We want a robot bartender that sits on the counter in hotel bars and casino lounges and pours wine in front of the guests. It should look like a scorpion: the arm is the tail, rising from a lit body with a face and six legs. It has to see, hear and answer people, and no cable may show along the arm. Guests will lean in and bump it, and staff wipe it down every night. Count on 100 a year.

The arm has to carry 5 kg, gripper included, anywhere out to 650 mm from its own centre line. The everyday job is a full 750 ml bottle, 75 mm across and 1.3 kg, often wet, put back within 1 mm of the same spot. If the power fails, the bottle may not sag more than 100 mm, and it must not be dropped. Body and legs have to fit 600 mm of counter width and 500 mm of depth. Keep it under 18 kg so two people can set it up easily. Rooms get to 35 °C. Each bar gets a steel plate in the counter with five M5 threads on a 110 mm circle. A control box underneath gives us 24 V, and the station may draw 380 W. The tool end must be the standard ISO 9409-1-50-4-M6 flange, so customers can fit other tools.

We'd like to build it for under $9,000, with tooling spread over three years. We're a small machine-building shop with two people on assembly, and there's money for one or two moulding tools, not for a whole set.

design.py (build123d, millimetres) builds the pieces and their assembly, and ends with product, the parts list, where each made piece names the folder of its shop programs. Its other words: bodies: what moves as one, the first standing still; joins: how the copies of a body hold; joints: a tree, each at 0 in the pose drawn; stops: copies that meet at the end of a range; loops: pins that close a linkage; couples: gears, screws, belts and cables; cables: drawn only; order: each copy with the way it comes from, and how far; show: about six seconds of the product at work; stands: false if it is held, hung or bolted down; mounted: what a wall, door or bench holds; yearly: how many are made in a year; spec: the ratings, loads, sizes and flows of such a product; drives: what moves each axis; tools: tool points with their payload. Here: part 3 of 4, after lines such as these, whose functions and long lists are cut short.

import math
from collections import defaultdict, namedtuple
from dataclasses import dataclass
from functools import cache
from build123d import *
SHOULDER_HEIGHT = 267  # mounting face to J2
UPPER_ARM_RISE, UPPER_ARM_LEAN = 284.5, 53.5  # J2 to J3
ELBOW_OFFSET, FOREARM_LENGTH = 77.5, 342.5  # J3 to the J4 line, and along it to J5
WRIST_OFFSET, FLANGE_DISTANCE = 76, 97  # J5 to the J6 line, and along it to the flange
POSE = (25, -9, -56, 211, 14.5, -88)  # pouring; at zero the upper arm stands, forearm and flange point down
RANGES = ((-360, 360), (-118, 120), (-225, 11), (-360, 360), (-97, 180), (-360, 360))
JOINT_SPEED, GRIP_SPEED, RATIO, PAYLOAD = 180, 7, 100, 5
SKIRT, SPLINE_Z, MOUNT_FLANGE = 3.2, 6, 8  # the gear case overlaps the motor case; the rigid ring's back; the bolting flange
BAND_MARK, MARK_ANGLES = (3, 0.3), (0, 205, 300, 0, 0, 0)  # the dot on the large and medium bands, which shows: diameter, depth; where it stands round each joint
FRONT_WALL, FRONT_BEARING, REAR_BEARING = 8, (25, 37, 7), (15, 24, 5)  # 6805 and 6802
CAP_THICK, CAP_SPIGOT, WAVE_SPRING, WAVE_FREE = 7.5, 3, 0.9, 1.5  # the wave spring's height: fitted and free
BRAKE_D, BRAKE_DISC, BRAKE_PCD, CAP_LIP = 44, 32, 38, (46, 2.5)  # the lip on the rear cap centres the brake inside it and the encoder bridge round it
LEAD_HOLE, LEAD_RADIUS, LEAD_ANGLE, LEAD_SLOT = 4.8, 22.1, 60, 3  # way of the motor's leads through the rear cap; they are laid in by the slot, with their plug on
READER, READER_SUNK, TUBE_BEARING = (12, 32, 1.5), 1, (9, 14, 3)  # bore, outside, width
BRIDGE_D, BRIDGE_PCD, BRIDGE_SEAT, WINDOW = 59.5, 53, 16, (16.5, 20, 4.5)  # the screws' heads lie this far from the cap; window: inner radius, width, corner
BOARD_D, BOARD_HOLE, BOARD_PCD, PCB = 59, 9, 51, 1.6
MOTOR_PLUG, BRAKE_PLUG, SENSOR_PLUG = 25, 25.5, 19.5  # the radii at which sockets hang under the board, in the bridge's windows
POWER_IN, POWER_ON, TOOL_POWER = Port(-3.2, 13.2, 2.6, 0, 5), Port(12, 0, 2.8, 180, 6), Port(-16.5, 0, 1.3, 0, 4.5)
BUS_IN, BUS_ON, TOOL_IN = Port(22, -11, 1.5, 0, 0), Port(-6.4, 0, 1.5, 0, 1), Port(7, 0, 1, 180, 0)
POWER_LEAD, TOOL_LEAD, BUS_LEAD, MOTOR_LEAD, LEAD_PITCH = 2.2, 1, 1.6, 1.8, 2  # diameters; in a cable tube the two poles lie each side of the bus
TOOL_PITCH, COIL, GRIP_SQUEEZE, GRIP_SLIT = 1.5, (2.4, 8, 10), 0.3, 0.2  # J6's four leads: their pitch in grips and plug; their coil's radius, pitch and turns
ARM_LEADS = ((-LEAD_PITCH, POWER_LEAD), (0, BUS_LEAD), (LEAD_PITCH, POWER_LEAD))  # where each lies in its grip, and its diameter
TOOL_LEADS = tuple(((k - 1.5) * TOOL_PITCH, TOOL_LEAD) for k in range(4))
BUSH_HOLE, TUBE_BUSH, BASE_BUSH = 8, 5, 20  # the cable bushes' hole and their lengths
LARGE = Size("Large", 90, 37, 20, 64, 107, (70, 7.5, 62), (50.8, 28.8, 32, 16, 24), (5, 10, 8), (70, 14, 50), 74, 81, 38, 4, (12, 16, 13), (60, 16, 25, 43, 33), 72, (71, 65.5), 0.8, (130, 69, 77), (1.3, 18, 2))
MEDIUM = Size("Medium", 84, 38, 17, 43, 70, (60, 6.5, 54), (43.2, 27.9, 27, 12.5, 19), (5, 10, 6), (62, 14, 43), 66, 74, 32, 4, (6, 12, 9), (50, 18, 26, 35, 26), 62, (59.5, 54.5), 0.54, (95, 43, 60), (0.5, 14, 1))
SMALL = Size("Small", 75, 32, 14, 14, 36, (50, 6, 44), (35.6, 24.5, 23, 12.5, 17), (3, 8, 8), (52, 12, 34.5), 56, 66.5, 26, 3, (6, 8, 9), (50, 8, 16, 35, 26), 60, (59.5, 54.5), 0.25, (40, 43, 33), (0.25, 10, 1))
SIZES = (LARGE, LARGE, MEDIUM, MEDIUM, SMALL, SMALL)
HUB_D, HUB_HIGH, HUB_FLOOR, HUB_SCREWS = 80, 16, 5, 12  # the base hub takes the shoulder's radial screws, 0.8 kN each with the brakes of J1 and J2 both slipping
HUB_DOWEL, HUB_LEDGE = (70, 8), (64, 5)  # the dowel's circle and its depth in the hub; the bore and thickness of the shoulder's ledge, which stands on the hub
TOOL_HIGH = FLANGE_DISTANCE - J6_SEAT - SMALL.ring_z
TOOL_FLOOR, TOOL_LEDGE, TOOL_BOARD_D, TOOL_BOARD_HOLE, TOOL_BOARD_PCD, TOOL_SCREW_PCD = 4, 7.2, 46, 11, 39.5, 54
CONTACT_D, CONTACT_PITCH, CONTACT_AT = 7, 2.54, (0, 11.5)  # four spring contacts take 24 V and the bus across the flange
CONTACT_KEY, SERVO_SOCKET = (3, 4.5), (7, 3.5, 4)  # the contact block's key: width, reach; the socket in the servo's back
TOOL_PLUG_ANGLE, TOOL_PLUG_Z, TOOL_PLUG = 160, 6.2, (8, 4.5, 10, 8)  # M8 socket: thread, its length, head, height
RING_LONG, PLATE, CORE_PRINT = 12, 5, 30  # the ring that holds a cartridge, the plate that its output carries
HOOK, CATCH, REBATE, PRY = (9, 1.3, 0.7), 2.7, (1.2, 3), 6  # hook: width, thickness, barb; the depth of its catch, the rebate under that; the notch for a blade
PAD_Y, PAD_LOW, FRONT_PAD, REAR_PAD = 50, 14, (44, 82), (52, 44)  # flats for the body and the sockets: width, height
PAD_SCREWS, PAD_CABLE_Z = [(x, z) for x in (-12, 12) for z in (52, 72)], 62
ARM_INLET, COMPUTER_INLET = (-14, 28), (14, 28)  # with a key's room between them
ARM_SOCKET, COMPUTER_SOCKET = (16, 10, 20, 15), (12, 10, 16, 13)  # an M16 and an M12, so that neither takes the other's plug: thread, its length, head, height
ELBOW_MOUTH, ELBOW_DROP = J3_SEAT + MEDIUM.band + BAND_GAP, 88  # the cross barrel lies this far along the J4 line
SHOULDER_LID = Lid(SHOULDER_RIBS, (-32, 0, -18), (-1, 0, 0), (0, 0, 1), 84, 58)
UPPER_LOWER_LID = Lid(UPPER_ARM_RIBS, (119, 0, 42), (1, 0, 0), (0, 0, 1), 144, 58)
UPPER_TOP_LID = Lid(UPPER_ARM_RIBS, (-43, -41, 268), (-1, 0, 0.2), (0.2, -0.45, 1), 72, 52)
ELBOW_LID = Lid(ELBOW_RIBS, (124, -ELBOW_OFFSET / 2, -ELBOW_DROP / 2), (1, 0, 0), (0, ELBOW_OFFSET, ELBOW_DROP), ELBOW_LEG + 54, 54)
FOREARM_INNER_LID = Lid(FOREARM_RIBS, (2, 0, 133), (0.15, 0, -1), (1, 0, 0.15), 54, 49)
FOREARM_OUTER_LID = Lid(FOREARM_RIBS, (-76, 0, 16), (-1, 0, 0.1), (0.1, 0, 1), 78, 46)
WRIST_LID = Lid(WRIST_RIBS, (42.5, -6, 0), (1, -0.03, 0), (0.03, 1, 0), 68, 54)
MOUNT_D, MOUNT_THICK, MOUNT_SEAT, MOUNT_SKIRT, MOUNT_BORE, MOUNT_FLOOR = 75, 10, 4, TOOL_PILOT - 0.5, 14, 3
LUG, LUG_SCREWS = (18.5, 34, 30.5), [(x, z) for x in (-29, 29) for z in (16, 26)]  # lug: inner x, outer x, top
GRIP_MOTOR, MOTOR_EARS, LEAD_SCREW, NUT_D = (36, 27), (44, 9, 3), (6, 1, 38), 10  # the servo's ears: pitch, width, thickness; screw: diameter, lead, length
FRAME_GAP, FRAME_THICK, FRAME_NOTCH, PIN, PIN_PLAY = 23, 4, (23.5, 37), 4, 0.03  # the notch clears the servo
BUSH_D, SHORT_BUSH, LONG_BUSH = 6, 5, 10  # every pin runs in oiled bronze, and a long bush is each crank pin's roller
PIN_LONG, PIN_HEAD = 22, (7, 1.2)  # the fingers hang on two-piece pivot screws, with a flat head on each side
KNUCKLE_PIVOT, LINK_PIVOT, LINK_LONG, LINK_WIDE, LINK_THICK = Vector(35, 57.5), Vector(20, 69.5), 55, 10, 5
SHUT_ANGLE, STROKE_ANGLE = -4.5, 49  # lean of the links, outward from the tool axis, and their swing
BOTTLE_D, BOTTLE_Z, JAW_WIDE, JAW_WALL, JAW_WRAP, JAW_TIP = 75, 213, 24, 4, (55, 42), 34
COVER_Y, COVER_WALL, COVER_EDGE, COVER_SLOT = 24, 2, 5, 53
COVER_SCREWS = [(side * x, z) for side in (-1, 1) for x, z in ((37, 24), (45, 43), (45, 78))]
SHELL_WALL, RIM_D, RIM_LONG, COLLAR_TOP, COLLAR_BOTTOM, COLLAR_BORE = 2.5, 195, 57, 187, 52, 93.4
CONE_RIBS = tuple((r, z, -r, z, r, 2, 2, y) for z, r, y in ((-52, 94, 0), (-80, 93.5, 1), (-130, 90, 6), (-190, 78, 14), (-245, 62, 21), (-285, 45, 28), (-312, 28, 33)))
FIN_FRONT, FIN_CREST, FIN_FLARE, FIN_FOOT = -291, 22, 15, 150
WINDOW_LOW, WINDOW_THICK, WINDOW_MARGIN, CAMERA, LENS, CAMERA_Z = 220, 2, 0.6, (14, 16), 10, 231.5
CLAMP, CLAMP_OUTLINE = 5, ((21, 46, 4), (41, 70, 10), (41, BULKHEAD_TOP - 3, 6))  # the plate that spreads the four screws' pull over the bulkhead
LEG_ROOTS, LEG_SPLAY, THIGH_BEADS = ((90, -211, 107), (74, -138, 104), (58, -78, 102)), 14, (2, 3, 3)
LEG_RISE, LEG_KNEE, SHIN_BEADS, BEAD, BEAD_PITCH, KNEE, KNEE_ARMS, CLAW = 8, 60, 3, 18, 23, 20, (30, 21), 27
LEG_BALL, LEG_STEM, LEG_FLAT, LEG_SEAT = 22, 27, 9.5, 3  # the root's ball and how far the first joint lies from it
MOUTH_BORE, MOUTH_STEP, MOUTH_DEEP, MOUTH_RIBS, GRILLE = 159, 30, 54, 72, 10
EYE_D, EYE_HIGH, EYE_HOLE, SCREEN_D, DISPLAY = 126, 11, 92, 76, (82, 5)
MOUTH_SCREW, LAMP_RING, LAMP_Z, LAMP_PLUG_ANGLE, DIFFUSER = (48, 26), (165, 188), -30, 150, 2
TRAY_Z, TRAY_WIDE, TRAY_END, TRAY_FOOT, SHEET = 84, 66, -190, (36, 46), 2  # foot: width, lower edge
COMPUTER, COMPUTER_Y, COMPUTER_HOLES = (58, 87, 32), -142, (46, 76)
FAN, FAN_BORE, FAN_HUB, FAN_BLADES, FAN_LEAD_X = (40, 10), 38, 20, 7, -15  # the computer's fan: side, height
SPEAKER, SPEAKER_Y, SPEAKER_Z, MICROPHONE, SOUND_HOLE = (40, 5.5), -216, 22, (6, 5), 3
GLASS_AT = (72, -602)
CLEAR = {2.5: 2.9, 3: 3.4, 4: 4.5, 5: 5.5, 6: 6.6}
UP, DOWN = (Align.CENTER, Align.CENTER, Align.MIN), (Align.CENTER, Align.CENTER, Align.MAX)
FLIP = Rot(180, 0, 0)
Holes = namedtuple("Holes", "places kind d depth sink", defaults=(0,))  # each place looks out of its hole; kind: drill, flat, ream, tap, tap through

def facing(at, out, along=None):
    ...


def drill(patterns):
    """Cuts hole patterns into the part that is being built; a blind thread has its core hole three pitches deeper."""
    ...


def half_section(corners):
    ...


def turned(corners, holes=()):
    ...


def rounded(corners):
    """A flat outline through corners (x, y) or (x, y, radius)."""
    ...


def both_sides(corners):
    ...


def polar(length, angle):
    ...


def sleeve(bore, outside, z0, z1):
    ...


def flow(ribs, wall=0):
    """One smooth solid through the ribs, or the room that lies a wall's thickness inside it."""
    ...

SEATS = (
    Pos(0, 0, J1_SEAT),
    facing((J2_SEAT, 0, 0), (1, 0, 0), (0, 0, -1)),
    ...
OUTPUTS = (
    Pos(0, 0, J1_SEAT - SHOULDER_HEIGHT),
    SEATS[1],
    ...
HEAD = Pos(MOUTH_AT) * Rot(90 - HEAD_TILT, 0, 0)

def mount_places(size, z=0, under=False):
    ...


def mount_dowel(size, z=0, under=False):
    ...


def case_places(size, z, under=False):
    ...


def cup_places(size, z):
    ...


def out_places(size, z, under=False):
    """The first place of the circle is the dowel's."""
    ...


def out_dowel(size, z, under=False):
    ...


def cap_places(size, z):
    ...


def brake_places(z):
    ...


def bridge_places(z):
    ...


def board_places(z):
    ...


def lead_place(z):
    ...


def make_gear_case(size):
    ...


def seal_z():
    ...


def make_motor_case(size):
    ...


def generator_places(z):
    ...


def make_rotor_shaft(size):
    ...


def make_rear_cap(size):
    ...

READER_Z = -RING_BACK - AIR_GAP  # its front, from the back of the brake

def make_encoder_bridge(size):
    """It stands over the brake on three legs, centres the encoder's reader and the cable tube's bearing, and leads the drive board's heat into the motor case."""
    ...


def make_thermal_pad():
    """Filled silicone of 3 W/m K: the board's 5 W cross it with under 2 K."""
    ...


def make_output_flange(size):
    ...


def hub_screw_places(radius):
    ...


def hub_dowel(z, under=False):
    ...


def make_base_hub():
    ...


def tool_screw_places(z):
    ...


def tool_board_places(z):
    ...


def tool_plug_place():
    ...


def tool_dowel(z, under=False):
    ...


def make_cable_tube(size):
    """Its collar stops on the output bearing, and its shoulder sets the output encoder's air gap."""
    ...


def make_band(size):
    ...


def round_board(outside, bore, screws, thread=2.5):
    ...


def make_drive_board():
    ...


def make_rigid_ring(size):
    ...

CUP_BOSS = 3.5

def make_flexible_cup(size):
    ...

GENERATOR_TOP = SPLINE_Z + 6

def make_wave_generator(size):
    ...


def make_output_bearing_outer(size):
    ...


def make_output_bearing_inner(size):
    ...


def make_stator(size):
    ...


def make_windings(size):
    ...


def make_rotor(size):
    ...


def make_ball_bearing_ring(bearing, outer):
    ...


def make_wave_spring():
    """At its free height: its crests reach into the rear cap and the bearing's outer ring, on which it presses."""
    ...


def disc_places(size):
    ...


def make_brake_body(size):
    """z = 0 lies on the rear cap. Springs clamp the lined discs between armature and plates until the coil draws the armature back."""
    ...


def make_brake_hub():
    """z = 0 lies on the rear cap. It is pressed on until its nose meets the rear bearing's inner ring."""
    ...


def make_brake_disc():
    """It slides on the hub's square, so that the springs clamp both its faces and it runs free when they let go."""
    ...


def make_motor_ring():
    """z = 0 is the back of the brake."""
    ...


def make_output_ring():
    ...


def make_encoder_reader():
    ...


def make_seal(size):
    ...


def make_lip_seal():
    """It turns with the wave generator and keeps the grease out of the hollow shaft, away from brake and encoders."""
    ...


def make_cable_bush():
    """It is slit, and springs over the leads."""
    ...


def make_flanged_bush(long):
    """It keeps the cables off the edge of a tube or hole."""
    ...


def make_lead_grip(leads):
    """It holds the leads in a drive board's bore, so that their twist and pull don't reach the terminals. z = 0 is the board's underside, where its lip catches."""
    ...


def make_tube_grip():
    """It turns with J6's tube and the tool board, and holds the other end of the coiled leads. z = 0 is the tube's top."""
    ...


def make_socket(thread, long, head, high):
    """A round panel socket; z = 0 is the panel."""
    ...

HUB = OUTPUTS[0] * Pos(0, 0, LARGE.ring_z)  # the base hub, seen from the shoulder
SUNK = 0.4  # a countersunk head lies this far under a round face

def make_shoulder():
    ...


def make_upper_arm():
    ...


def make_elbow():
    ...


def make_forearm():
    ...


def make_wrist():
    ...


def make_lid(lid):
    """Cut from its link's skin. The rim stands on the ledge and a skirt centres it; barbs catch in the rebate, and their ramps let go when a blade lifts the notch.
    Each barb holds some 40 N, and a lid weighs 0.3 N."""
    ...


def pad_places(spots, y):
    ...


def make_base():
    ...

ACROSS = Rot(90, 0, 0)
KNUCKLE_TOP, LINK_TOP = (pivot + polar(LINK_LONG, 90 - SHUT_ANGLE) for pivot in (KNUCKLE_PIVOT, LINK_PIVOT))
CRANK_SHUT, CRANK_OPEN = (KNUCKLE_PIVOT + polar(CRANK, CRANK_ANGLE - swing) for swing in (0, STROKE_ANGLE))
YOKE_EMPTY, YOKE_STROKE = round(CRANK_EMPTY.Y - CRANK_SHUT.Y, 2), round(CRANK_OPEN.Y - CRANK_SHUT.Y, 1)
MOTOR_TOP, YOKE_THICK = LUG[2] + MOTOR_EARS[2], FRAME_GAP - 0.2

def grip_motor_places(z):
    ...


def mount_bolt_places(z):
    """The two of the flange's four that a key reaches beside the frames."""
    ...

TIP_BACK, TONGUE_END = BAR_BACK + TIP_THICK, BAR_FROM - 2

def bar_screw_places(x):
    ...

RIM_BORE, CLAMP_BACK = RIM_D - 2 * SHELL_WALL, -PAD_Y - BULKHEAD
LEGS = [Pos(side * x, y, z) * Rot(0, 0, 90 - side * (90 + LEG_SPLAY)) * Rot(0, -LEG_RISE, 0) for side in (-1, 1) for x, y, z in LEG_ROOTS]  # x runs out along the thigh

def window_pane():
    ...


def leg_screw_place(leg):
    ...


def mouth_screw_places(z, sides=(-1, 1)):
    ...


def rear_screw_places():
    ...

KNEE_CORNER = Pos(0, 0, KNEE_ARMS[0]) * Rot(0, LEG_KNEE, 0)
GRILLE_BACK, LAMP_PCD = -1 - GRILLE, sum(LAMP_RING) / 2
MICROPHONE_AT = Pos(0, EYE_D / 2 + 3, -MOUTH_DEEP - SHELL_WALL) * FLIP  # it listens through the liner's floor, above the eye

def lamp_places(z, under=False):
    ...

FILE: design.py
@cache
def make_mouth_liner():
    outside, tube, throat = RIM_BORE - 0.5, MOUTH_BORE + 4.4, EYE_D + 12
    with BuildPart() as liner:
        revolve(half_section([(outside, -1), (MOUTH_BORE, -3, 0.8), (MOUTH_BORE, -MOUTH_STEP), (MOUTH_BORE - 7, -MOUTH_STEP - 1), (throat, -MOUTH_DEEP), (EYE_HOLE, -MOUTH_DEEP, 0.5),
                              (EYE_HOLE, -MOUTH_DEEP - SHELL_WALL), (throat + 4, -MOUTH_DEEP - SHELL_WALL), (tube, -MOUTH_STEP - 2), (tube, GRILLE_BACK), (outside, GRILLE_BACK, 0.8)]), Axis.Z)
        with BuildSketch():  # the light shines out between the ribs, but for a dark bridge under the fin
            with PolarLocations(LAMP_PCD / 2 - 0.5, MOUTH_RIBS - 2, 90 + 1.5 * 360 / MOUTH_RIBS, 360 - 2 * 360 / MOUTH_RIBS):
                Rectangle(10, 3.6)
        extrude(amount=GRILLE_BACK, mode=Mode.SUBTRACT)
        with Locations(*lamp_places(GRILLE_BACK)):
            Cylinder(4, GRILLE_BACK - LAMP_Z - PCB, align=DOWN)
        drill([Holes(mouth_screw_places(-MOUTH_DEEP), "drill", CLEAR[3], SHELL_WALL), Holes(lamp_places(LAMP_Z + PCB, True), "drill", 4, 7), Holes([MICROPHONE_AT], "drill", SOUND_HOLE, SHELL_WALL)])
    return liner.part


def diffuser_outline():
    with BuildSketch(mode=Mode.PRIVATE) as outline:
        Circle(LAMP_RING[1] / 2 + 0.5)
        Circle(LAMP_RING[0] / 2 - 0.5, mode=Mode.SUBTRACT)
        with Locations(*lamp_places(0)):
            Circle(4.2, mode=Mode.SUBTRACT)
    return outline.sketch


@cache
def make_diffuser():
    with BuildPart() as diffuser:
        extrude(diffuser_outline(), amount=DIFFUSER)
    return diffuser.part


LAMP_BOARD_SCREWS = [(p.position.X, p.position.Y) for p in lamp_places(0)]


@cache
def make_lamp_board():
    return round_board(LAMP_RING[1], LAMP_RING[0], LAMP_BOARD_SCREWS, 3)


DISPLAY_Z = 5.5 - MOUTH_DEEP


@cache
def make_eye_ring():
    """A dish round the display; its skirt passes the liner's floor, and three barbs catch behind that, with ramps that let go."""
    top, under, hook, (_, thick, barb) = EYE_HIGH - MOUTH_DEEP, -MOUTH_DEEP - SHELL_WALL - 0.05, EYE_HOLE - 0.4, HOOK
    with BuildPart() as ring:
        with BuildSketch(Plane.XZ):
            with BuildLine():
                ThreePointArc((SCREEN_D / 2, DISPLAY_Z + 1.2), (EYE_D / 2 - 13, top - 2), (EYE_D / 2 - 2, top + 2))
                Polyline((EYE_D / 2 - 2, top + 2), (EYE_D / 2, top + 0.5), (EYE_D / 2, -MOUTH_DEEP), (EYE_D / 2 - 2, -MOUTH_DEEP), (EYE_D / 2 - 2, top - 1), (EYE_HOLE / 2, DISPLAY_Z + 0.5),
                         (DISPLAY[0] / 2 + 1.5, DISPLAY_Z - 2), (DISPLAY[0] / 2 + 0.2, DISPLAY_Z - 2), (DISPLAY[0] / 2 + 0.2, DISPLAY_Z), (SCREEN_D / 2, DISPLAY_Z), (SCREEN_D / 2, DISPLAY_Z + 1.2))
            make_face()
        revolve(axis=Axis.Z)
        add(sleeve(hook - 2 * thick, hook, under - 3, DISPLAY_Z + 1))
        catch = half_section([(hook - 1, under), (EYE_HOLE, under), (EYE_HOLE + 2 * barb, under - 0.5), (EYE_HOLE + 2 * barb, under - 0.8), (hook - 1, under - 2.9)])
        for turn in (24, 144, 264):
            revolve(Rot(0, 0, turn) * catch, Axis.Z, 12)
    return ring.part


@cache
def make_disc(d, high):
    return turned([(0, 0), (d, 0, 0.3), (d, high, 0.3), (0, high)])


@cache
def make_speaker():
    d, high = SPEAKER
    return turned([(0, 1.5), (d - 5, 0.5), (d - 5, 0), (d, 0), (d, 2), (d - 5, 2), (d / 2, 3.5), (d / 2, high), (0, high)])


@cache
def make_speaker_seat():
    """It follows the belly and holds the loudspeaker over the slots."""
    d = SPEAKER[0]
    with BuildPart() as seat:
        add(Pos(0, SPEAKER_Y, SPEAKER_Z) * turned([(d - 4, -10), (d + 10, -10), (d + 10, 2, 0.5), (d + 0.4, 2, 0.5), (d + 0.4, 0), (d - 4, 0)]))
        add(HEAD * flow(CONE_RIBS, SHELL_WALL), mode=Mode.INTERSECT)
    return seat.part


@cache
def make_camera_window():
    with BuildPart() as window:
        extrude(window_pane(), amount=WINDOW_THICK)
    return window.part


@cache
def make_camera():
    """z = 0 lies behind the window."""
    d, long = CAMERA
    return turned([(0, 0.4 - WINDOW_THICK), (LENS - 3, 0.4 - WINDOW_THICK), (LENS - 2, -WINDOW_THICK), (LENS, -WINDOW_THICK, 0.3), (LENS, 0), (d, 0, 0.3), (d, long, 0.3), (0, long)])


def computer_places(z):
    return [Pos(i * COMPUTER_HOLES[0] / 2, j * COMPUTER_HOLES[1] / 2, z) * FLIP for i in (-1, 1) for j in (-1, 1)]


@cache
def make_computer():
    wide, long, high = COMPUTER
    with BuildPart() as computer:
        Box(wide, long, high, align=UP)
        with Locations((0, 0, high)), GridLocations(5, 0, 11, 1):
            Box(3, long, 14, align=DOWN, mode=Mode.SUBTRACT)  # cooling fins
        drill([Holes(computer_places(0), "drill", 3, 6)])
    return computer.part


@cache
def make_computer_fan():
    """It comes fixed on the computer and blows down between the fins."""
    side, high = FAN
    with BuildPart() as fan:
        with BuildSketch():
            RectangleRounded(side, side, 3)
            Circle(FAN_BORE / 2, mode=Mode.SUBTRACT)
            Circle(FAN_HUB / 2)
        extrude(amount=high)
        with PolarLocations(side / 4 + 2, 4, 45):  # struts
            Box(side / 2, 2, 1.5, align=UP)
        with Locations((0, 0, 0.6 * high)), PolarLocations((FAN_BORE + FAN_HUB) / 4 - 1, FAN_BLADES):
            Box((FAN_BORE - FAN_HUB) / 2, 8, 0.8, rotation=(40, 0, 0))
    return fan.part


TRAY_BACK = CLAMP_BACK - CLAMP


def pad_drilled(corners):
    """A flat in x and z, with the holes for the four screws and the cable."""
    with BuildSketch(mode=Mode.PRIVATE) as flat:
        add(rounded(both_sides(corners)))
        for at, d in (((0, PAD_CABLE_Z), BUSH_HOLE + 0.5), *((spot, CLEAR[4]) for spot in PAD_SCREWS)):
            with Locations(at):
                Circle(d / 2, mode=Mode.SUBTRACT)
    return flat.sketch


@cache
def make_clamp_plate():
    with BuildPart() as plate:
        extrude(pad_drilled(CLAMP_OUTLINE), amount=CLAMP)
    return plate.part


def tray_shelf():
    """The flat part ahead of the bend."""
    wide, bend = TRAY_FOOT[0] / 2, TRAY_BACK - 2 * SHEET
    with BuildSketch(mode=Mode.PRIVATE) as shelf:
        add(rounded(both_sides([(TRAY_WIDE / 2, TRAY_END, 8), (TRAY_WIDE / 2, bend - 36, 8), (wide, bend - 6, 4), (wide, bend)])))
        with Locations((0, COMPUTER_Y)), GridLocations(*COMPUTER_HOLES, 2, 2):
            Circle(CLEAR[3] / 2, mode=Mode.SUBTRACT)
    return shelf.sketch


def tray_foot():
    """The flat part under the bend."""
    wide, low = TRAY_FOOT
    return pad_drilled([(wide / 2, low, 4), (wide / 2, TRAY_Z - 2 * SHEET)])


@cache
def make_tray():
    with BuildPart() as tray:
        extrude(Plane.XY.offset(TRAY_Z) * tray_shelf(), amount=SHEET, dir=(0, 0, -1))
        extrude(Plane.XZ.offset(-TRAY_BACK) * tray_foot(), amount=SHEET, dir=(0, -1, 0))
        with BuildSketch(Plane.YZ):
            with Locations((TRAY_BACK - 2 * SHEET, TRAY_Z - 2 * SHEET)):
                Circle(2 * SHEET)
                Circle(SHEET, mode=Mode.SUBTRACT)
                Rectangle(2 * SHEET, 2 * SHEET, align=Align.MIN, mode=Mode.INTERSECT)
        extrude(amount=TRAY_FOOT[0] / 2, both=True)
    return tray.part


# ================================================================ placing: every copy is put in the order in which it is assembled
LINKS = ("base", "shoulder", "upper arm", "elbow", "forearm", "wrist", "hand")
FRAMES = [Location()]
for offset_to, axis, angle in zip(
        ((0, 0, SHOULDER_HEIGHT), (0, 0, 0), (0, -UPPER_ARM_LEAN, UPPER_ARM_RISE), (0, -ELBOW_OFFSET, -FOREARM_LENGTH), (0, 0, 0), (0, -WRIST_OFFSET, -FLANGE_DISTANCE)),
        AXES := ((0, 0, 1), (1, 0, 0), (1, 0, 0), (0, 0, -1), (1, 0, 0), (0, 0, -1)), POSE):
    FRAMES.append(FRAMES[-1] * Pos(offset_to) * Location((0, 0, 0), axis, angle))
HOLDERS, CARRIED = (0, 1, 2, 3, 5, 5), (1, 2, 3, 4, 4, 6)  # the wrist holds the motors of both J5 and J6
OUTPUT_PIECES = ("Base hub", "Large output flange", "Medium output flange", "Medium output flange", "Small output flange", "Tool body")
SEAT_AT = [FRAMES[link] * seat for link, seat in zip(HOLDERS, SEATS)]
OUTPUT_AT = [FRAMES[link] * output for link, output in zip(CARRIED, OUTPUTS)]
BOARD_AT = [seat * Pos(0, 0, size.board_z) * FLIP for seat, size in zip(SEAT_AT, SIZES)]

TOOL_BODY, GRIPPER = OUTPUT_AT[5] * Pos(0, 0, SMALL.ring_z), FRAMES[6] * FLIP
FINGERS = {"right": GRIPPER * ACROSS, "left": GRIPPER * Rot(0, 0, 180) * ACROSS}
HERE, X, Y, Z = Location(), Vector(1, 0, 0), Vector(0, 1, 0), Vector(0, 0, 1)
PAIR = (("red", -0.6), ("black", 0.6))  # the two leads of a brake, lamp board, loudspeaker, microphone or fan
places, bodies, joins, joints, couples, drives, loops, stops, cables = defaultdict(list), defaultdict(list, base=[]), [], [], [], [], [], [], []


def point(frame, *at):
    return [round(v, 4) for v in (frame * Pos(*at)).position]


def way(frame, vector):
    return [round(v, 6) for v in (frame * Pos(Vector(vector).normalized())).position - frame.position]


def put(piece, body, frame, spots=(HERE,)):
    first = len(places[piece]) + 1
    places[piece] += [frame * spot for spot in spots]
    names = [f"{piece}-{k}" for k in range(first, len(places[piece]) + 1)]
    bodies[body] += names
    return names


def step(names, frame=HERE, side=Z, travel=60):
    return {"put": names, "from": way(frame, side), "travel": travel}


def group(name, steps, frame=HERE, side=Z, travel=120):
    return [{"group": name, "steps": steps}, step([f"@{name}"], frame, side, travel)]


def driven(piece, body, frame, spots, travel=60):
    """Screws or pins, each put in along its own axis; those that look the same way go in one step."""
    by_way = defaultdict(list)
    for name, spot in zip(put(piece, body, frame, spots), spots):
        by_way[tuple(way(frame * spot, Z))].append(name)
    return [step(names, side=side, travel=travel) for side, names in by_way.items()]


def join(how, names, *others):
    joins.extend([name, other, how] for name in names for (other,) in others)
    return names


def last(piece):
    return [f"{piece}-{len(places[piece])}"]


def hinge(name, on, moves, frame, at=(0, 0, 0), axis=Z, **more):
    joints.append({"name": name, "type": "hinge", "on": on, "moves": moves, "at": point(frame, *at), "axis": way(frame, axis), **more})


def cable(d, colour, *runs):
    """runs: body, frame, then points and headings in that frame."""
    cables.append({"d": d, "finish": f"{colour} rubber", "through": [[body, point(frame, *at), way(frame, heading)] for body, frame, *spots in runs for at, heading in zip(spots[::2], spots[1::2])]})


def cartridge(n):
    """The steps that build joint n's drive on the bench."""
    size, name, seat, output = SIZES[n], f"J{n + 1}", SEAT_AT[n], OUTPUT_AT[n]
    fixed, turning, rotor, kind = LINKS[HOLDERS[n]], LINKS[CARRIED[n]], f"{name} rotor", size.name
    back, on_cap, behind_brake = Pos(0, 0, size.cap_z), Pos(0, 0, size.brake_z), Pos(0, 0, size.encoder_z)
    case, gear_case = put(f"{kind} motor case", fixed, seat), put(f"{kind} gear case", fixed, seat)
    stator, shaft = join("glue", put(f"{kind} stator", fixed, seat), case), put(f"{kind} rotor shaft", rotor, seat)
    magnets, generator, cup = join("glue", put(f"{kind} rotor", rotor, seat), shaft), put(f"{kind} wave generator", rotor, seat), put(f"{kind} flexible cup", turning, output)
    front, rear = (put(f"{which} bearing outer", fixed, seat * Pos(0, 0, z)) + join("press", put(f"{which} bearing inner", rotor, seat * Pos(0, 0, z)), shaft)
                   for which, z in (("Front", size.wall_z), ("Rear", size.cap_z - REAR_BEARING[2])))
    join("glue", front[:1], case)  # a press fit would take the play out of so thin a bearing
    inner_ring = put(f"{kind} output bearing inner", turning, output)
    tube, board = join("glue", put(f"{kind} cable tube", turning, output), inner_ring), put("Drive board", fixed, BOARD_AT[n])
    tube_end = join("press" if n == 5 else "glue", put("Tube grip" if n == 5 else "Tube bush", turning, output * Pos(0, 0, size.tube_top)), tube)
    bridge = put(f"{kind} encoder bridge", fixed, seat * on_cap)
    cap = put("Large rear cap" if size is LARGE else "Small rear cap", fixed, seat * back)
    join("glue", rear[:1], cap)  # bonded once the wave spring has set its preload
    # The ranges are the bare arm's. The controller also keeps the arm off the counter and off its own body (over it, J2 stops at 70 degrees forward
    # and 90 back), and the gripper off the elbow (J5 stops at 150)
    hinge(name, LINKS[n], LINKS[n + 1], FRAMES[n + 1], axis=AXES[n], range=[end - POSE[n] for end in RANGES[n]])
    hinge(rotor, fixed, rotor, FRAMES[n + 1], axis=Vector(AXES[n]) * (1 if fixed == LINKS[n] else -1))
    couples.append({"follows": rotor, "drive": name, "ratio": -RATIO, "between": generator + cup, "unit": True})
    drives.append({"joint": name, "by": stator + magnets, "rated": size.rated, "peak": size.peak, "speed": JOINT_SPEED, "brake": True})
    windings_z, lead_way, plug_way = size.wall_z - 1 - size.motor[2], seat * Rot(0, 0, LEAD_ANGLE), seat * Rot(0, 0, -LEAD_ANGLE)
    for d, colour, (x, y, _), plug in (*((MOTOR_LEAD, "black", polar(1.05, 120 * k), (MOTOR_PLUG, 3.5 * k)) for k in (-1, 0, 1)), (0.8, "white", polar(1.55, 180), (SENSOR_PLUG, 0))):
        cable(d, colour, (fixed, lead_way, (LEAD_RADIUS + x, y, windings_z), -Z, (LEAD_RADIUS + x, y, size.brake_z - 2), -Z, (*plug, size.board_z), -Z))
    for colour, y in PAIR:
        cable(1.1, colour, (fixed, plug_way, (BRAKE_D / 2, y, size.brake_z - 6), X, (BRAKE_PLUG, y, size.brake_z - 9.5), -Z, (BRAKE_PLUG, y, size.board_z), -Z))
    reader_z = size.encoder_z + READER_Z + 0.5
    cable(1, "grey", (fixed, plug_way, (READER[1] / 2 - 1, 0, reader_z), X, (SENSOR_PLUG, 0, reader_z - 4), -Z, (SENSOR_PLUG, 0, size.board_z), -Z))
    return [
        step(case, seat),
        step(front, seat, -Z),
        step(stator + put(f"{kind} windings", fixed, seat), seat, -Z),
        *group(f"{name} rotor on its shaft", [step(shaft, seat), step(magnets, seat, -Z), step(rear, seat, -Z)], seat, -Z),
        *group(f"{name} rear cap", [
            step(cap, seat), step(join("glue", put("Cable bush", fixed, seat * back * lead_place(0)), cap), seat),
            step(put("Wave spring", fixed, seat * back * Pos(0, 0, -REAR_BEARING[2] - (WAVE_SPRING + WAVE_FREE) / 2)), seat)], seat, -Z),
        *driven("Screw M2.5x10", fixed, seat, cap_places(size, size.brake_z)),
        step(join("press", put(f"{kind} brake hub", rotor, seat * on_cap), shaft), seat, -Z),
        step(put(f"{kind} brake", fixed, seat * on_cap) + put(f"{kind} brake disc", rotor, seat * on_cap, disc_places(size)), seat, -Z),
        *driven(f"Screw M2.5x{25 if size is LARGE else size.brake[1] + 6}", fixed, seat, brake_places(size.encoder_z)),
        step(join("glue", put("Motor encoder ring", rotor, seat * behind_brake), shaft), seat, -Z),
        step(generator, seat),
        *driven("Screw M2.5x12", rotor, seat, generator_places(GENERATOR_TOP)),
        step(join("press", put("Lip seal", rotor, seat * Pos(0, 0, GENERATOR_TOP)), generator), seat),
        step(put(f"{kind} seal", fixed, seat * Pos(0, 0, seal_z())), seat),
        *group(f"{name} gear", [
            step(gear_case, seat),
            step(put(f"{kind} output bearing outer", fixed, seat) + inner_ring, seat),
            step(cup, seat, -Z),
            *driven("Screw M{}x{}".format(*size.cup_screws), turning, output, cup_places(size, size.cup_z - CUP_BOSS)),
            step(put(f"{kind} rigid ring", fixed, seat), seat, -Z)], seat),
        *driven(f"Screw M3x{40 if size is SMALL else 45}", fixed, seat, case_places(size, size.cup_z + size.bearing[1] - 3.2)),
        step(join("press", put("Dowel 3x12", turning, output, out_dowel(size, size.ring_z - 5)), inner_ring), seat),
        *group(f"{name} cable tube", [step(tube, seat), step(tube_end, seat, travel=10)], seat),
        step(join("glue", put("Output encoder ring", turning, output * behind_brake), tube), seat, -Z),
        *group(f"{name} encoder bridge", [step(bridge, seat), step(join("glue", put("Encoder reader", fixed, seat * behind_brake), bridge), seat)], seat, -Z),
        *driven("Screw M2.5x20", fixed, seat, bridge_places(size.brake_z - BRIDGE_SEAT)),
        step(put("Tube bearing outer", fixed, seat * Pos(0, 0, size.tube_z)) + join("press", put("Tube bearing inner", turning, output * Pos(0, 0, size.tube_z)), tube), seat, -Z),
        step(put("Thermal pad", fixed, seat * Pos(0, 0, size.board_z)), seat, -Z),
        step(board, seat, -Z),
        *driven("Screw M2.5x8", fixed, seat, board_places(size.board_z - PCB)),
        *([] if n == 4 else [gripped(n)])]


def gripped(n):
    """The leads that leave joint n's board are threaded on the bench, and then gripped; J5's come from the forearm, and are gripped through the wrist's lid."""
    grip = put("Tool lead grip" if n == 5 else "Lead grip", LINKS[HOLDERS[n]], BOARD_AT[n])
    return step(join("snap", grip, [f"Drive board-{n + 1}"]), SEAT_AT[n], -Z, 10)


def fitted(n, link):
    """The steps that set joint n's drive into the link that holds it, slide its band over the screws, and lay the output piece on its dowel."""
    size, seat, fixed = SIZES[n], SEAT_AT[n], LINKS[HOLDERS[n]]
    return [
        step(join("press", put("Dowel 3x12", fixed, seat, mount_dowel(size, -5)), link), seat),
        *group(f"J{n + 1} drive", cartridge(n), seat),
        *driven("Screw M3x14", fixed, seat, mount_places(size, MOUNT_FLANGE)),
        step(join("press", put(f"{size.name} band", fixed, seat * Rot(0, 0, MARK_ANGLES[n])), last(f"{size.name} gear case")), seat),
        step(put(OUTPUT_PIECES[n], LINKS[CARRIED[n]], OUTPUT_AT[n] * Pos(0, 0, size.ring_z)), seat)]


def output_screws(n):
    size = SIZES[n]
    return driven(f"Screw M{size.out_screw}x16", LINKS[CARRIED[n]], OUTPUT_AT[n], out_places(size, size.out_z + PLATE))


def lidded(piece, lid, link):
    return step(join("snap", put(piece, LINKS[link], FRAMES[link]), [f"{LINKS[link].capitalize()}-1"]), FRAMES[link], lid.out)


def arm():
    base, shoulder, upper_arm, elbow, forearm, wrist = (put(link.capitalize(), link, frame) for link, frame in zip(LINKS[:6], FRAMES))
    tool_face = TOOL_BODY * Pos(0, 0, TOOL_HIGH)
    return [
        step(base),
        *driven("Base socket", "base", HERE, pad_places([ARM_INLET], PAD_Y)), *driven("Computer socket", "base", HERE, pad_places([COMPUTER_INLET], PAD_Y)),
        *fitted(0, base),
        *driven("Screw M4x12", "shoulder", OUTPUT_AT[0], out_places(LARGE, LARGE.ring_z + HUB_FLOOR)),
        step(join("press", put("Dowel 3x12", "shoulder", FRAMES[1] * HUB, hub_dowel(HUB_HIGH - HUB_DOWEL[1])), last("Base hub"))),
        step(shoulder),
        *driven("Countersunk screw M4x12", "shoulder", FRAMES[1] * HUB, hub_screw_places(LARGE.barrel / 2 - SUNK)),
        *fitted(1, shoulder), lidded("Shoulder lid", SHOULDER_LID, 1),
        step(upper_arm, SEAT_AT[1]), *output_screws(1), lidded("Upper arm lower lid", UPPER_LOWER_LID, 2),
        *fitted(2, upper_arm), lidded("Upper arm top lid", UPPER_TOP_LID, 2),
        step(elbow, SEAT_AT[2]), *output_screws(2), lidded("Elbow lid", ELBOW_LID, 3),
        *fitted(3, elbow),
        step(forearm, SEAT_AT[3]), *output_screws(3), lidded("Forearm inner lid", FOREARM_INNER_LID, 4),
        *group("wrist with its drives", [
            step(wrist), *fitted(4, wrist), *fitted(5, wrist),
            *driven("Screw M3x10", "hand", TOOL_BODY, out_places(SMALL, TOOL_FLOOR)),
            *driven("Tool socket", "hand", TOOL_BODY, [tool_plug_place() * Pos(0, 0, -0.5)]),
            *group("tool board with its contacts", [
                step(put("Tool board", "hand", TOOL_BODY * Pos(0, 0, TOOL_LEDGE)), TOOL_BODY),
                step(join("solder", put("Contact target", "hand", TOOL_BODY * Pos(*CONTACT_AT, TOOL_LEDGE + PCB)), last("Tool board")), TOOL_BODY)], TOOL_BODY),
            *driven("Screw M2.5x8", "hand", TOOL_BODY, tool_board_places(TOOL_LEDGE + PCB)),
            step(put("Tool flange", "hand", tool_face), TOOL_BODY),
            *driven("Screw M3x10", "hand", tool_face, tool_screw_places(-3.5))], SEAT_AT[4], -Z, 40),
        *output_screws(4), gripped(4), lidded("Forearm outer lid", FOREARM_OUTER_LID, 4), lidded("Wrist lid", WRIST_LID, 5)]


def pin(long, body, frame, at, *tight):
    return step(join("press", put(f"Dowel {PIN}x{long}", body, frame * Pos(at.X, at.Y, -long / 2)), *tight), frame)


def bushed(long, body, frame, host, at, z=0):
    return step(join("press", put(f"Pivot bush {long}", body, frame * Pos(at.X, at.Y, z)), host), frame, -Z if z < 0 else Z, 20)


def pivoted(body, frame, at, *tight):
    head = frame * Pos(at)
    return [step(join("press", put("Pivot post", body, head * Pos(0, 0, PIN_LONG / 2)), *tight), frame), *driven("Pivot screw", body, head, [FLIP * Pos(0, 0, PIN_LONG / 2)])]


def finger(side, frame):
    """The steps that hang one finger on the yoke."""
    knuckle_body, link_body, finger_body, pivot = f"{side} knuckle", f"{side} links", f"{side} finger", Pos(LINK_PIVOT) * Rot(0, 0, 90 - SHUT_ANGLE)
    knuckle, tip, jaw = put("Knuckle", knuckle_body, frame), put("Finger", finger_body, frame), put("Jaw", finger_body, frame)
    cheeks = [sign * (PIN_LONG - LINK_THICK) / 2 for sign in (1, -1)]
    links = [put("Finger link", link_body, frame * pivot * Pos(0, 0, z - LINK_THICK / 2)) for z in cheeks]
    hinge(knuckle_body, "hand", knuckle_body, frame, KNUCKLE_PIVOT, -Z)
    hinge(link_body, "hand", link_body, frame, LINK_PIVOT, -Z)
    hinge(finger_body, knuckle_body, finger_body, frame, KNUCKLE_TOP)
    loops.append({"between": [link_body, finger_body], "at": point(frame, LINK_TOP), "axis": way(frame, Z)})
    loops.append({"between": ["yoke", knuckle_body], "type": "slot", "along": way(frame, X), "at": point(frame, CRANK_SHUT), "axis": way(frame, Z)})
    return [
        step(put(f"Pivot bush {LONG_BUSH}", knuckle_body, frame * Pos(CRANK_SHUT)), frame),
        *group(f"{side} finger with its links", [
            step(tip, frame), *(bushed(LONG_BUSH, finger_body, frame, tip, at) for at in (KNUCKLE_TOP, LINK_TOP)),
            *group(f"{side} jaw", [step(jaw, frame), step(join("glue", put("Jaw liner", finger_body, frame), jaw), frame, -X)], frame, -X),  # with silicone adhesive
            *driven("Countersunk screw M3x12", finger_body, frame, bar_screw_places(TIP_BACK - 0.2)),
            *group(f"{side} knuckle with its bushes", [step(knuckle, frame), *(bushed(SHORT_BUSH, knuckle_body, frame, knuckle, KNUCKLE_PIVOT, z) for z in cheeks)], frame, -Y),
            *pivoted(knuckle_body, frame, KNUCKLE_TOP, knuckle),
            *(s for link, z in zip(links, cheeks) for s in group(f"{link[0]} with its bush".lower(), [step(link, frame), bushed(SHORT_BUSH, link_body, frame, link, LINK_PIVOT, z)], frame, Z * z)),
            *pivoted(link_body, frame, LINK_TOP, *links)], frame, X, 60),
        pin(PIN_LONG, knuckle_body, frame, CRANK_SHUT, knuckle)]


def gripper():
    mount, motor, screw = put("Gripper mount", "hand", GRIPPER), put("Gripper motor", "hand", GRIPPER), put("Lead screw", "lead screw", GRIPPER)
    yoke, plates = put("Yoke", "yoke", FINGERS["right"]), [put("Gripper frame", "hand", frame * Pos(0, 0, FRAME_GAP / 2)) for frame in FINGERS.values()]
    nut = join("press", put("Lead nut", "yoke", GRIPPER), yoke)
    joints.append({"name": "grip", "type": "slide", "on": "hand", "moves": "yoke", "at": point(GRIPPER, 0, 0, CRANK_SHUT.Y), "axis": way(GRIPPER, Z), "range": [YOKE_EMPTY, YOKE_STROKE]})
    hinge("lead screw", "hand", "lead screw", GRIPPER)
    couples.append({"follows": "lead screw", "drive": "grip", "ratio": -360 / LEAD_SCREW[1], "between": screw + nut, "unit": True})
    # 0.3 N m at 31 % through the self-locking screw is 580 N. The rated 550 N press each jaw with 51 N after the friction of rollers and bushes;
    # wet liners, at a friction of 0.25, then hold 25 N, twice the weight of a full bottle. The servo's encoder and current tell whether there is one.
    drives.append({"joint": "grip", "by": motor + screw, "rated": 550, "peak": 580, "speed": GRIP_SPEED})
    stops.extend([{"joint": "grip", "at": YOKE_EMPTY, "between": ["Jaw-1", "Jaw-2"]}, {"joint": "grip", "at": YOKE_STROKE, "between": ["Yoke-1", f"Dowel {PIN}x30-2"]}])
    return [
        step(join("press", put("Dowel 6x12", "hand", GRIPPER, tool_dowel(-6)), last("Tool flange")), GRIPPER),
        *group("gripper", [
            step(mount, GRIPPER), step(join("glue", put("Contact pins", "hand", GRIPPER * Pos(CONTACT_AT)), mount), GRIPPER, -Z),
            step(motor + screw, GRIPPER), *driven("Screw M3x8", "hand", GRIPPER, grip_motor_places(MOTOR_TOP)),
            *group("yoke with its nut", [step(yoke, GRIPPER), step(nut, GRIPPER)], GRIPPER),
            *(s for side, frame in FINGERS.items() for s in finger(side, frame)),
            *(s for plate, frame in zip(plates, FINGERS.values()) for s in (
                step(plate, frame), *driven("Screw M3x10", "hand", frame, [Pos(x, y, FRAME_GAP / 2 + FRAME_THICK) for x, y in LUG_SCREWS]))),
            *(pin(30, "hand", frame, pivot, *plates) for frame in FINGERS.values() for pivot in (KNUCKLE_PIVOT, LINK_PIVOT))], GRIPPER),
        *driven("Screw M6x10", "hand", GRIPPER, mount_bolt_places(MOUNT_SEAT)),
        *(s for frame in FINGERS.values() for s in (
            step(put("Gripper cover", "hand", frame), frame), *driven("Countersunk screw M3x12", "hand", frame, [Pos(x, y, COVER_Y - 0.2) for x, y in COVER_SCREWS])))]


def body():
    tray, liner, eye = put("Tray", "base", HERE), put("Mouth liner", "base", HEAD), put("Eye ring", "base", HEAD)
    on_tray, seat = Pos(0, COMPUTER_Y, TRAY_Z), put("Speaker seat", "base", HERE)

    def inserts(piece, host, frame, spots):
        steps = driven(piece, "base", frame, spots, 10)
        join("press", steps[0]["put"], host)  # they are knurled and set hot
        return steps

    def leg(at, beads):
        root = put("Leg root", "base", at)
        steps, before, at = [step(root), *inserts("Insert M4x8", root, at, [Pos(0, 0, -LEG_FLAT) * FLIP])], root, at * Pos(0, 0, LEG_STEM)
        for piece in (*["Leg segment"] * beads, "Leg elbow", *["Leg segment"] * SHIN_BEADS, "Claw"):
            before = join("snap", put(piece, "base", at), before)  # each is a ball joint that is posed by hand and held by friction
            steps.append(step(before, at, Z, 20))
            at *= KNEE_CORNER * Pos(0, 0, KNEE_ARMS[1]) if piece == "Leg elbow" else Pos(0, 0, BEAD_PITCH)
        return steps

    def half(name, side, legs):
        shell = put(name, "base", HERE)
        steps = [step(shell), *inserts("Insert M3x4", shell, HEAD, mouth_screw_places(-MOUTH_DEEP - SHELL_WALL - 0.2, [side]))]
        for k, (at, beads) in enumerate(zip(legs, THIGH_BEADS), 1):
            steps += [*group(f"{name} leg {k}".lower(), leg(at * Rot(0, 90, 0), beads), side=X * side, travel=30), *driven("Screw M4x10", "base", HERE, [leg_screw_place(at)], 20)]
        return group(f"{name} with its legs".lower(), steps, side=X * side)

    window = Location(Plane.XZ.offset(-FIN_FRONT))
    return [
        *group("shell", [
            *half("Left shell", -1, LEGS[:3]), *half("Right shell", 1, LEGS[3:]),
            *group("window with its camera", [
                step(join("glue", put("Camera window", "base", window), join("glue", last("Left shell"), last("Right shell")), last("Right shell"))),
                step(join("glue", put("Camera", "base", facing((0, FIN_FRONT, CAMERA_Z), Y)), last("Camera window")), side=Y)], side=-Y)], side=-Y),  # camera, display, loudspeaker and microphone sit on peelable tape
        *group("loudspeaker on its seat", [
            step(join("glue", seat, last("Left shell"), last("Right shell"))),
            step(join("glue", put("Speaker", "base", Pos(0, SPEAKER_Y, SPEAKER_Z)), seat))], HEAD, (0, 0.3, 1), 200),
        step(put("Clamp plate", "base", Location(Plane.XZ.offset(-CLAMP_BACK))), HEAD, Z, 300),
        *group("tray with its computer", [
            step(tray), step(put("Computer", "base", on_tray) + put("Computer fan", "base", on_tray * Pos(0, 0, COMPUTER[2]))),
            *driven("Screw M3x6", "base", on_tray, computer_places(-SHEET))], HEAD, Z, 300),
        step(join("glue", put("Base bush", "base", HERE, pad_places([(0, PAD_CABLE_Z)], TRAY_BACK - SHEET)), tray), side=-Y, travel=30),
        *driven("Screw M4x16", "base", HERE, pad_places(PAD_SCREWS, TRAY_BACK - SHEET)),
        *group("mouth with its lamps", [
            step(liner, HEAD), *inserts("Insert M3x6", liner, HEAD, lamp_places(LAMP_Z + PCB, True)),
            step(join("glue", put("Microphone", "base", HEAD * MICROPHONE_AT), liner), HEAD, -Z),
            step(join("glue", put("Diffuser", "base", HEAD * Pos(0, 0, GRILLE_BACK - DIFFUSER)), liner), HEAD, -Z),
            step(put("Lamp board", "base", HEAD * Pos(0, 0, LAMP_Z)), HEAD, -Z), *driven("Screw M3x6", "base", HEAD, lamp_places(LAMP_Z, True))], HEAD),
        *driven("Screw M3x6", "base", HEAD, mouth_screw_places(-MOUTH_DEEP)),
        *group("eye", [step(join("snap", eye, liner), HEAD), step(join("glue", put("Display", "base", HEAD * Pos(0, 0, DISPLAY_Z - DISPLAY[1])), eye), HEAD, -Z)], HEAD),
        step(put("Rear cover", "base", HERE), side=Y),
        *driven("Screw M3x8", "base", HERE, rear_screw_places())]


order = [*arm(), *gripper(), *body(), step(put("Bottle", "bottle", GRIPPER * Pos(0, 0, BOTTLE_Z) * Rot(-90, 0, 0)), GRIPPER, Y, 90), step(put("Wine glass", "base", Pos(*GLASS_AT)), side=-Y)]
joints.append({"name": "bottle", "type": "slide", "on": "hand", "moves": "bottle", "at": point(GRIPPER, 0, 0, BOTTLE_Z), "axis": way(GRIPPER, Y), "range": [0, 90], "comes_out": True, "holds_by": ["Jaw liner-1", "Bottle-1"]})


# ---------------------------------------------------------------- harness: from board to board through the hollow joints
# No plug larger than the bus's 4 x 3 has to pass a cable tube and its board's open bore: the supply leads are threaded with ferrules on, and pushed into a terminal behind it.
def harness(d, colour, pole):
    """pole: -1 and 1 for the supply's two leads, 0 for the bus."""
    y, (inlet, outlet) = pole * LEAD_PITCH, (POWER_IN, POWER_ON) if pole else (BUS_IN, BUS_ON)

    def mouth(port):
        return Vector(port.x, port.y - pole * port.poles / 2, PCB + port.high)

    def plug(n, heading=-X):
        """Across the board's rim to the socket that a link's lead ends in."""
        spots = [mouth(inlet) + (21, 0, 1), mouth(inlet)] if pole else [mouth(inlet)]
        return [(LINKS[HOLDERS[n]], BOARD_AT[n], at, heading) for at in spots[::-round(heading.X)]]

    def tube(n, way=1):
        """From the board's inner socket in an arch through its grip, and along the cable tube."""
        fixed, out, top, bend = (LINKS[HOLDERS[n]], BOARD_AT[n]), polar(1, outlet.turn), Vector(0, -y, PCB + outlet.high), 3 * d
        lean = bend - math.sqrt(bend ** 2 - (bend - top.Z + PCB / 2) ** 2)
        runs = [(*fixed, mouth(outlet), out * way), (*fixed, top - out * (bend - lean), out * way), (*fixed, top + out * lean - Z * bend, -Z * way),
                (LINKS[CARRIED[n]], OUTPUT_AT[n], (0, y, SIZES[n].tube_top + 1), Z * way)]
        return runs[::way]

    def along(link, *spots):
        return LINKS[link], FRAMES[link] * Pos(0, y, 0), *spots

    aside = -mouth(inlet).Y
    cable(d, colour, ("base", HERE, (ARM_INLET[0] - y, PAD_Y - ARM_SOCKET[1], ARM_INLET[1]), -Y, (18, aside, 28), X, (33, aside, 40), Z), *plug(0))
    cable(d, colour, *tube(0), along(1, (0, 0, -80), Z, (-21, aside - y, -36), (-0.3, 0, 1)), *plug(1))
    cable(d, colour, *tube(1), along(2, (115, 0, 16), Z, (113, 0, 80), Z, (85, 0, 108), -X, (40, 0, 108), -X, (8, -2, 150), Z, (-12, -17, 210), (-0.4, -0.4, 1), (-24, aside / 2 - 46, 244), (0, -0.6, 1)), *plug(2))
    down = (0, -ELBOW_OFFSET, -ELBOW_DROP)  # it winds along the elbow's leg, so that J4's drive can be drawn out and unplugged
    cable(d, colour, *tube(2), along(3, (121, -14, -4), (0, -1, -0.3), (114, -44, -15), down, (113, -30, -68), down, (114, -62, -84), (-0.3, -1, 0), (85, -ELBOW_OFFSET, -82), -X,
                                     (36, -ELBOW_OFFSET - aside - y, -68), (-1, 0, 0.2)), *plug(3))
    cable(d, colour, *tube(3), along(4, (-14, 0, 140), -X, (-33, 0, 135), (-1, 0, -1), (-43, 0, 116), (-0.5, 0, -1), (-57, 0, 80), (-0.3, 0, -1), (-66.5, 0, 48), (-0.4, 0, -1), (-80, 0, 12), -Z), *tube(4, -1))
    across = ((38, -33, y - 10), (-0.6, -1, 0.5), (18, -42, 14 + y), (-1, -0.2, 0.8), (-2 + y, -49, 22), (-1, -0.8, 0)) if pole else ((36, -32, 12), (-0.6, -1, 0.1), (17, -43, 18), (-1, -0.7, 0.2))
    cable(d, colour, *plug(4, X), ("wrist", FRAMES[5], *across), *plug(5))


def tool_lead(k, colour):
    """One of the four single leads of J6. They are wound together, 170 mm of them in 80 of the tube, and gripped at both ends: a full turn
    of the joint opens their coil to a radius of 2.7 or closes it to 2.2, and pulls at neither terminal nor plug."""
    y, (radius, pitch, turns), outer = TOOL_LEADS[k][0], COIL, k in (0, 3)
    start, bend, over = (-135, -45, 135, 45)[k], 3 * TOOL_LEAD, PCB + 3.6  # the supply's two pass over the bus's socket
    pole = math.copysign(TOOL_POWER.poles / 2, -y) if outer else (1 - k) * BUS_ON.poles  # the bus's two take pins 2 and 1 of that socket; pin 3, the stop line, stays empty
    mouth = ([(TOOL_POWER.x, pole, PCB + TOOL_POWER.high), X, (-10, -y, over), X, (-bend, -y, over), X] if outer else
             [(BUS_ON.x, pole, PCB + BUS_ON.high), X, (-bend, (pole - y) / 2, PCB + bend), X])
    low = (SMALL.board_z + SMALL.tube_top - TUBE_BUSH - pitch * turns) / 2
    coil = [v for q in range(4 * turns + 1) for v in (polar(radius, start + 90 * q) + Z * (low + pitch * q / 4), polar(2 * math.pi * radius, start + 90 * q + 90) + Z * pitch)]
    on_tool_board = TOOL_BODY * Pos(0, 0, TOOL_LEDGE)
    cable(TOOL_LEAD, colour, ("wrist", BOARD_AT[5], *mouth, (0, -y, PCB), -Z, (0, -y, -0.4), -Z), ("wrist", SEAT_AT[5], *coil),
          ("hand", OUTPUT_AT[5], (0, y, SMALL.tube_top - TUBE_BUSH), Z, (0, y, SMALL.tube_top + 1.1), Z), ("hand", on_tool_board, (TOOL_IN.x, y, PCB + TOOL_IN.high), X))
    cable(TOOL_LEAD, colour, ("hand", TOOL_BODY * tool_plug_place(), (0, -0.7 * y, -TOOL_PLUG[1] - 0.5), -Z),
          ("hand", on_tool_board * Rot(0, 0, TOOL_PLUG_ANGLE), (TOOL_BOARD_D / 2 - 1, -0.7 * y, PCB + TOOL_IN.high), -X))
    # from the side of the gripper's contact block, in a loop through the flange's recess and up the mount's bore to the servo
    (x, loop), z = (CONTACT_D / 2 + 0.5, CONTACT_AT[1] / 2), -1.2 - k * TOOL_LEAD
    cable(TOOL_LEAD, colour, ("hand", GRIPPER, (x, CONTACT_AT[1], z), X, (x + loop, loop, z), -Y, (x + 0.5, 0, z), -X, (1.5 - k * TOOL_LEAD, 0, bend - 1.2), Z,
                              (1.5 - k * TOOL_LEAD, 0, MOTOR_TOP - GRIP_MOTOR[1] + SERVO_SOCKET[2]), Z))


harness(POWER_LEAD, "red", -1)
harness(POWER_LEAD, "black", 1)
harness(BUS_LEAD, "blue", 0)
for k, colour in enumerate(("red", "blue", "white", "black")):
    tool_lead(k, colour)
COMPUTER_FRONT = COMPUTER_Y - COMPUTER[1] / 2
cable(4, "black", ("base", HERE, (COMPUTER_INLET[0], PAD_Y - COMPUTER_SOCKET[1], COMPUTER_INLET[1]), -Y, (0, -21, PAD_CABLE_Z - 24), -Y, (0, -33, PAD_CABLE_Z - 12), Z, (0, -45, PAD_CABLE_Z), -Y,
                   (0, -64, PAD_CABLE_Z), -Y, (30, -78, 74), (0.5, 0.2, 1), (22, -76, 96), (-1, -0.4, 0.2), (6, COMPUTER_Y + COMPUTER[1] / 2, 96), -Y))
cable(3, "black", ("base", HERE, (10, COMPUTER_FRONT, 96), -Y), ("base", HEAD, (0, -15, DISPLAY_Z - DISPLAY[1]), Z))
cable(3, "black", ("base", HERE, (20, COMPUTER_FRONT, 96), -Y, (14, -222, 140), (0, -0.2, 1), (2, -250, 208), (0, -0.4, 1), (0, FIN_FRONT + CAMERA[1], CAMERA_Z), -Y))
for colour, x in PAIR:
    cable(1.1, colour, ("base", HERE, (x - 20, COMPUTER_FRONT, 96), -Y), ("base", HEAD * Rot(0, 0, LAMP_PLUG_ANGLE), (72, x, -72), (0.6, 0, 1), (LAMP_PCD / 2, x, LAMP_Z), Z))
    cable(1.1, colour, ("base", HERE, (x, COMPUTER_FRONT, 96), -Y, (x, SPEAKER_Y + 12, TRAY_Z - 8), (0, -0.2, -1), (x, SPEAKER_Y, SPEAKER_Z + SPEAKER[1]), -Z))
    cable(1.1, colour, ("base", HERE, (x - 10, COMPUTER_FRONT, 96), -Y), ("base", HEAD * MICROPHONE_AT, (x, 0, MICROPHONE[1]), -Z))
    cable(1.1, colour, ("base", Pos(FAN_LEAD_X + x, COMPUTER_Y, TRAY_Z), (0, FAN[0] / 2, COMPUTER[2] + 2), Y, (0, COMPUTER[1] / 2, COMPUTER[2] + 2), Y, (0, COMPUTER[1] / 2 + 11, 23), -Z,
                        (0, COMPUTER[1] / 2, 12), -Y))
if __name__ == "__main__":
    assembly = Compound(children=[
        places["Base"][0] * make_base(),  # Base-1
        places["Shoulder"][0] * make_shoulder(),  # Shoulder-1
        places["Upper arm"][0] * make_upper_arm(),  # Upper arm-1
        places["Elbow"][0] * make_elbow(),  # Elbow-1
        places["Forearm"][0] * make_forearm(),  # Forearm-1
        places["Wrist"][0] * make_wrist(),  # Wrist-1
        places["Base socket"][0] * make_socket(*ARM_SOCKET),  # Base socket-1
        places["Computer socket"][0] * make_socket(*COMPUTER_SOCKET),  # Computer socket-1
        *[at * make_motor_case(LARGE) for at in places["Large motor case"]],  # Large motor case
        *[at * make_gear_case(LARGE) for at in places["Large gear case"]],  # Large gear case
        *[at * make_stator(LARGE) for at in places["Large stator"]],  # Large stator
        *[at * make_rotor_shaft(LARGE) for at in places["Large rotor shaft"]],  # Large rotor shaft

        *[at * make_rotor(LARGE) for at in places["Large rotor"]],  # Large rotor
        *[at * make_wave_generator(LARGE) for at in places["Large wave generator"]],  # Large wave generator
        *[at * make_flexible_cup(LARGE) for at in places["Large flexible cup"]],  # Large flexible cup
        *[at * make_ball_bearing_ring(FRONT_BEARING, True) for at in places["Front bearing outer"]],  # Front bearing outer
        *[at * make_ball_bearing_ring(FRONT_BEARING, False) for at in places["Front bearing inner"]],  # Front bearing inner
        *[at * make_ball_bearing_ring(REAR_BEARING, True) for at in places["Rear bearing outer"]],  # Rear bearing outer
        *[at * make_ball_bearing_ring(REAR_BEARING, False) for at in places["Rear bearing inner"]],  # Rear bearing inner
        *[at * make_output_bearing_inner(LARGE) for at in places["Large output bearing inner"]],  # Large output bearing inner
        places["Base hub"][0] * make_base_hub(),  # Base hub-1
        *[at * make_cable_tube(LARGE) for at in places["Large cable tube"]],  # Large cable tube
        *[at * make_flanged_bush(TUBE_BUSH) for at in places["Tube bush"]],  # Tube bush
        places["Tube grip"][0] * make_tube_grip(),  # Tube grip-1
        *[at * make_rear_cap(LARGE) for at in places["Large rear cap"]],  # Large rear cap
        *[at * make_windings(LARGE) for at in places["Large windings"]],  # Large windings
        *[at * make_cable_bush() for at in places["Cable bush"]],  # Cable bush
        *[at * make_wave_spring() for at in places["Wave spring"]],  # Wave spring
        *[at * make_brake_body(LARGE) for at in places["Large brake"]],  # Large brake
        *[at * make_brake_body(MEDIUM) for at in places["Medium brake"]],  # Medium brake
        *[at * make_brake_body(SMALL) for at in places["Small brake"]],  # Small brake
        *[at * make_brake_hub() for at in places["Large brake hub"]],  # Large brake hub
        *[at * make_brake_hub() for at in places["Medium brake hub"]],  # Medium brake hub
        *[at * make_brake_hub() for at in places["Small brake hub"]],  # Small brake hub
        *[at * make_brake_disc() for at in places["Large brake disc"]],  # Large brake disc
        *[at * make_brake_disc() for at in places["Medium brake disc"]],  # Medium brake disc
        *[at * make_brake_disc() for at in places["Small brake disc"]],  # Small brake disc
        *[at * make_motor_ring() for at in places["Motor encoder ring"]],  # Motor encoder ring
        *[at * make_lip_seal() for at in places["Lip seal"]],  # Lip seal
        *[at * make_seal(LARGE) for at in places["Large seal"]],  # Large seal
        *[at * make_output_bearing_outer(LARGE) for at in places["Large output bearing outer"]],  # Large output bearing outer
        *[at * make_rigid_ring(LARGE) for at in places["Large rigid ring"]],  # Large rigid ring
        *[at * make_output_ring() for at in places["Output encoder ring"]],  # Output encoder ring
        *[at * make_encoder_reader() for at in places["Encoder reader"]],  # Encoder reader
        *[at * make_encoder_bridge(LARGE) for at in places["Large encoder bridge"]],  # Large encoder bridge
        *[at * make_encoder_bridge(MEDIUM) for at in places["Medium encoder bridge"]],  # Medium encoder bridge
        *[at * make_encoder_bridge(SMALL) for at in places["Small encoder bridge"]],  # Small encoder bridge
        *[at * make_ball_bearing_ring(TUBE_BEARING, True) for at in places["Tube bearing outer"]],  # Tube bearing outer
        *[at * make_ball_bearing_ring(TUBE_BEARING, False) for at in places["Tube bearing inner"]],  # Tube bearing inner
        *[at * make_thermal_pad() for at in places["Thermal pad"]],  # Thermal pad
        *[at * make_lead_grip(ARM_LEADS) for at in places["Lead grip"]],  # Lead grip
        places["Tool lead grip"][0] * make_lead_grip(TOOL_LEADS),  # Tool lead grip-1
        *[at * make_drive_board() for at in places["Drive board"]],  # Drive board
        *[at * make_band(LARGE) for at in places["Large band"]],  # Large band
        places["Large output flange"][0] * make_output_flange(LARGE),  # Large output flange-1
        places["Shoulder lid"][0] * make_lid(SHOULDER_LID),  # Shoulder lid-1
        places["Upper arm lower lid"][0] * make_lid(UPPER_LOWER_LID),  # Upper arm lower lid-1
        *[at * make_motor_case(MEDIUM) for at in places["Medium motor case"]],  # Medium motor case
        *[at * make_gear_case(MEDIUM) for at in places["Medium gear case"]],  # Medium gear case
        *[at * make_stator(MEDIUM) for at in places["Medium stator"]],  # Medium stator
        *[at * make_rotor_shaft(MEDIUM) for at in places["Medium rotor shaft"]],  # Medium rotor shaft
        *[at * make_rotor(MEDIUM) for at in places["Medium rotor"]],  # Medium rotor
        *[at * make_wave_generator(MEDIUM) for at in places["Medium wave generator"]],  # Medium wave generator
        *[at * make_flexible_cup(MEDIUM) for at in places["Medium flexible cup"]],  # Medium flexible cup
        *[at * make_output_bearing_inner(MEDIUM) for at in places["Medium output bearing inner"]],  # Medium output bearing inner
        *[at * make_output_flange(MEDIUM) for at in places["Medium output flange"]],  # Medium output flange
        *[at * make_cable_tube(MEDIUM) for at in places["Medium cable tube"]],  # Medium cable tube
        *[at * make_rear_cap(SMALL) for at in places["Small rear cap"]],  # Small rear cap
        *[at * make_windings(MEDIUM) for at in places["Medium windings"]],  # Medium windings
        *[at * make_seal(MEDIUM) for at in places["Medium seal"]],  # Medium seal
        *[at * make_output_bearing_outer(MEDIUM) for at in places["Medium output bearing outer"]],  # Medium output bearing outer
        *[at * make_rigid_ring(MEDIUM) for at in places["Medium rigid ring"]],  # Medium rigid ring
        *[at * make_band(MEDIUM) for at in places["Medium band"]],  # Medium band
        places["Upper arm top lid"][0] * make_lid(UPPER_TOP_LID),  # Upper arm top lid-1
        places["Elbow lid"][0] * make_lid(ELBOW_LID),  # Elbow lid-1
        places["Forearm inner lid"][0] * make_lid(FOREARM_INNER_LID),  # Forearm inner lid-1
        *[at * make_motor_case(SMALL) for at in places["Small motor case"]],  # Small motor case
        *[at * make_gear_case(SMALL) for at in places["Small gear case"]],  # Small gear case
        *[at * make_stator(SMALL) for at in places["Small stator"]],  # Small stator
        *[at * make_rotor_shaft(SMALL) for at in places["Small rotor shaft"]],  # Small rotor shaft
        *[at * make_rotor(SMALL) for at in places["Small rotor"]],  # Small rotor
        *[at * make_wave_generator(SMALL) for at in places["Small wave generator"]],  # Small wave generator
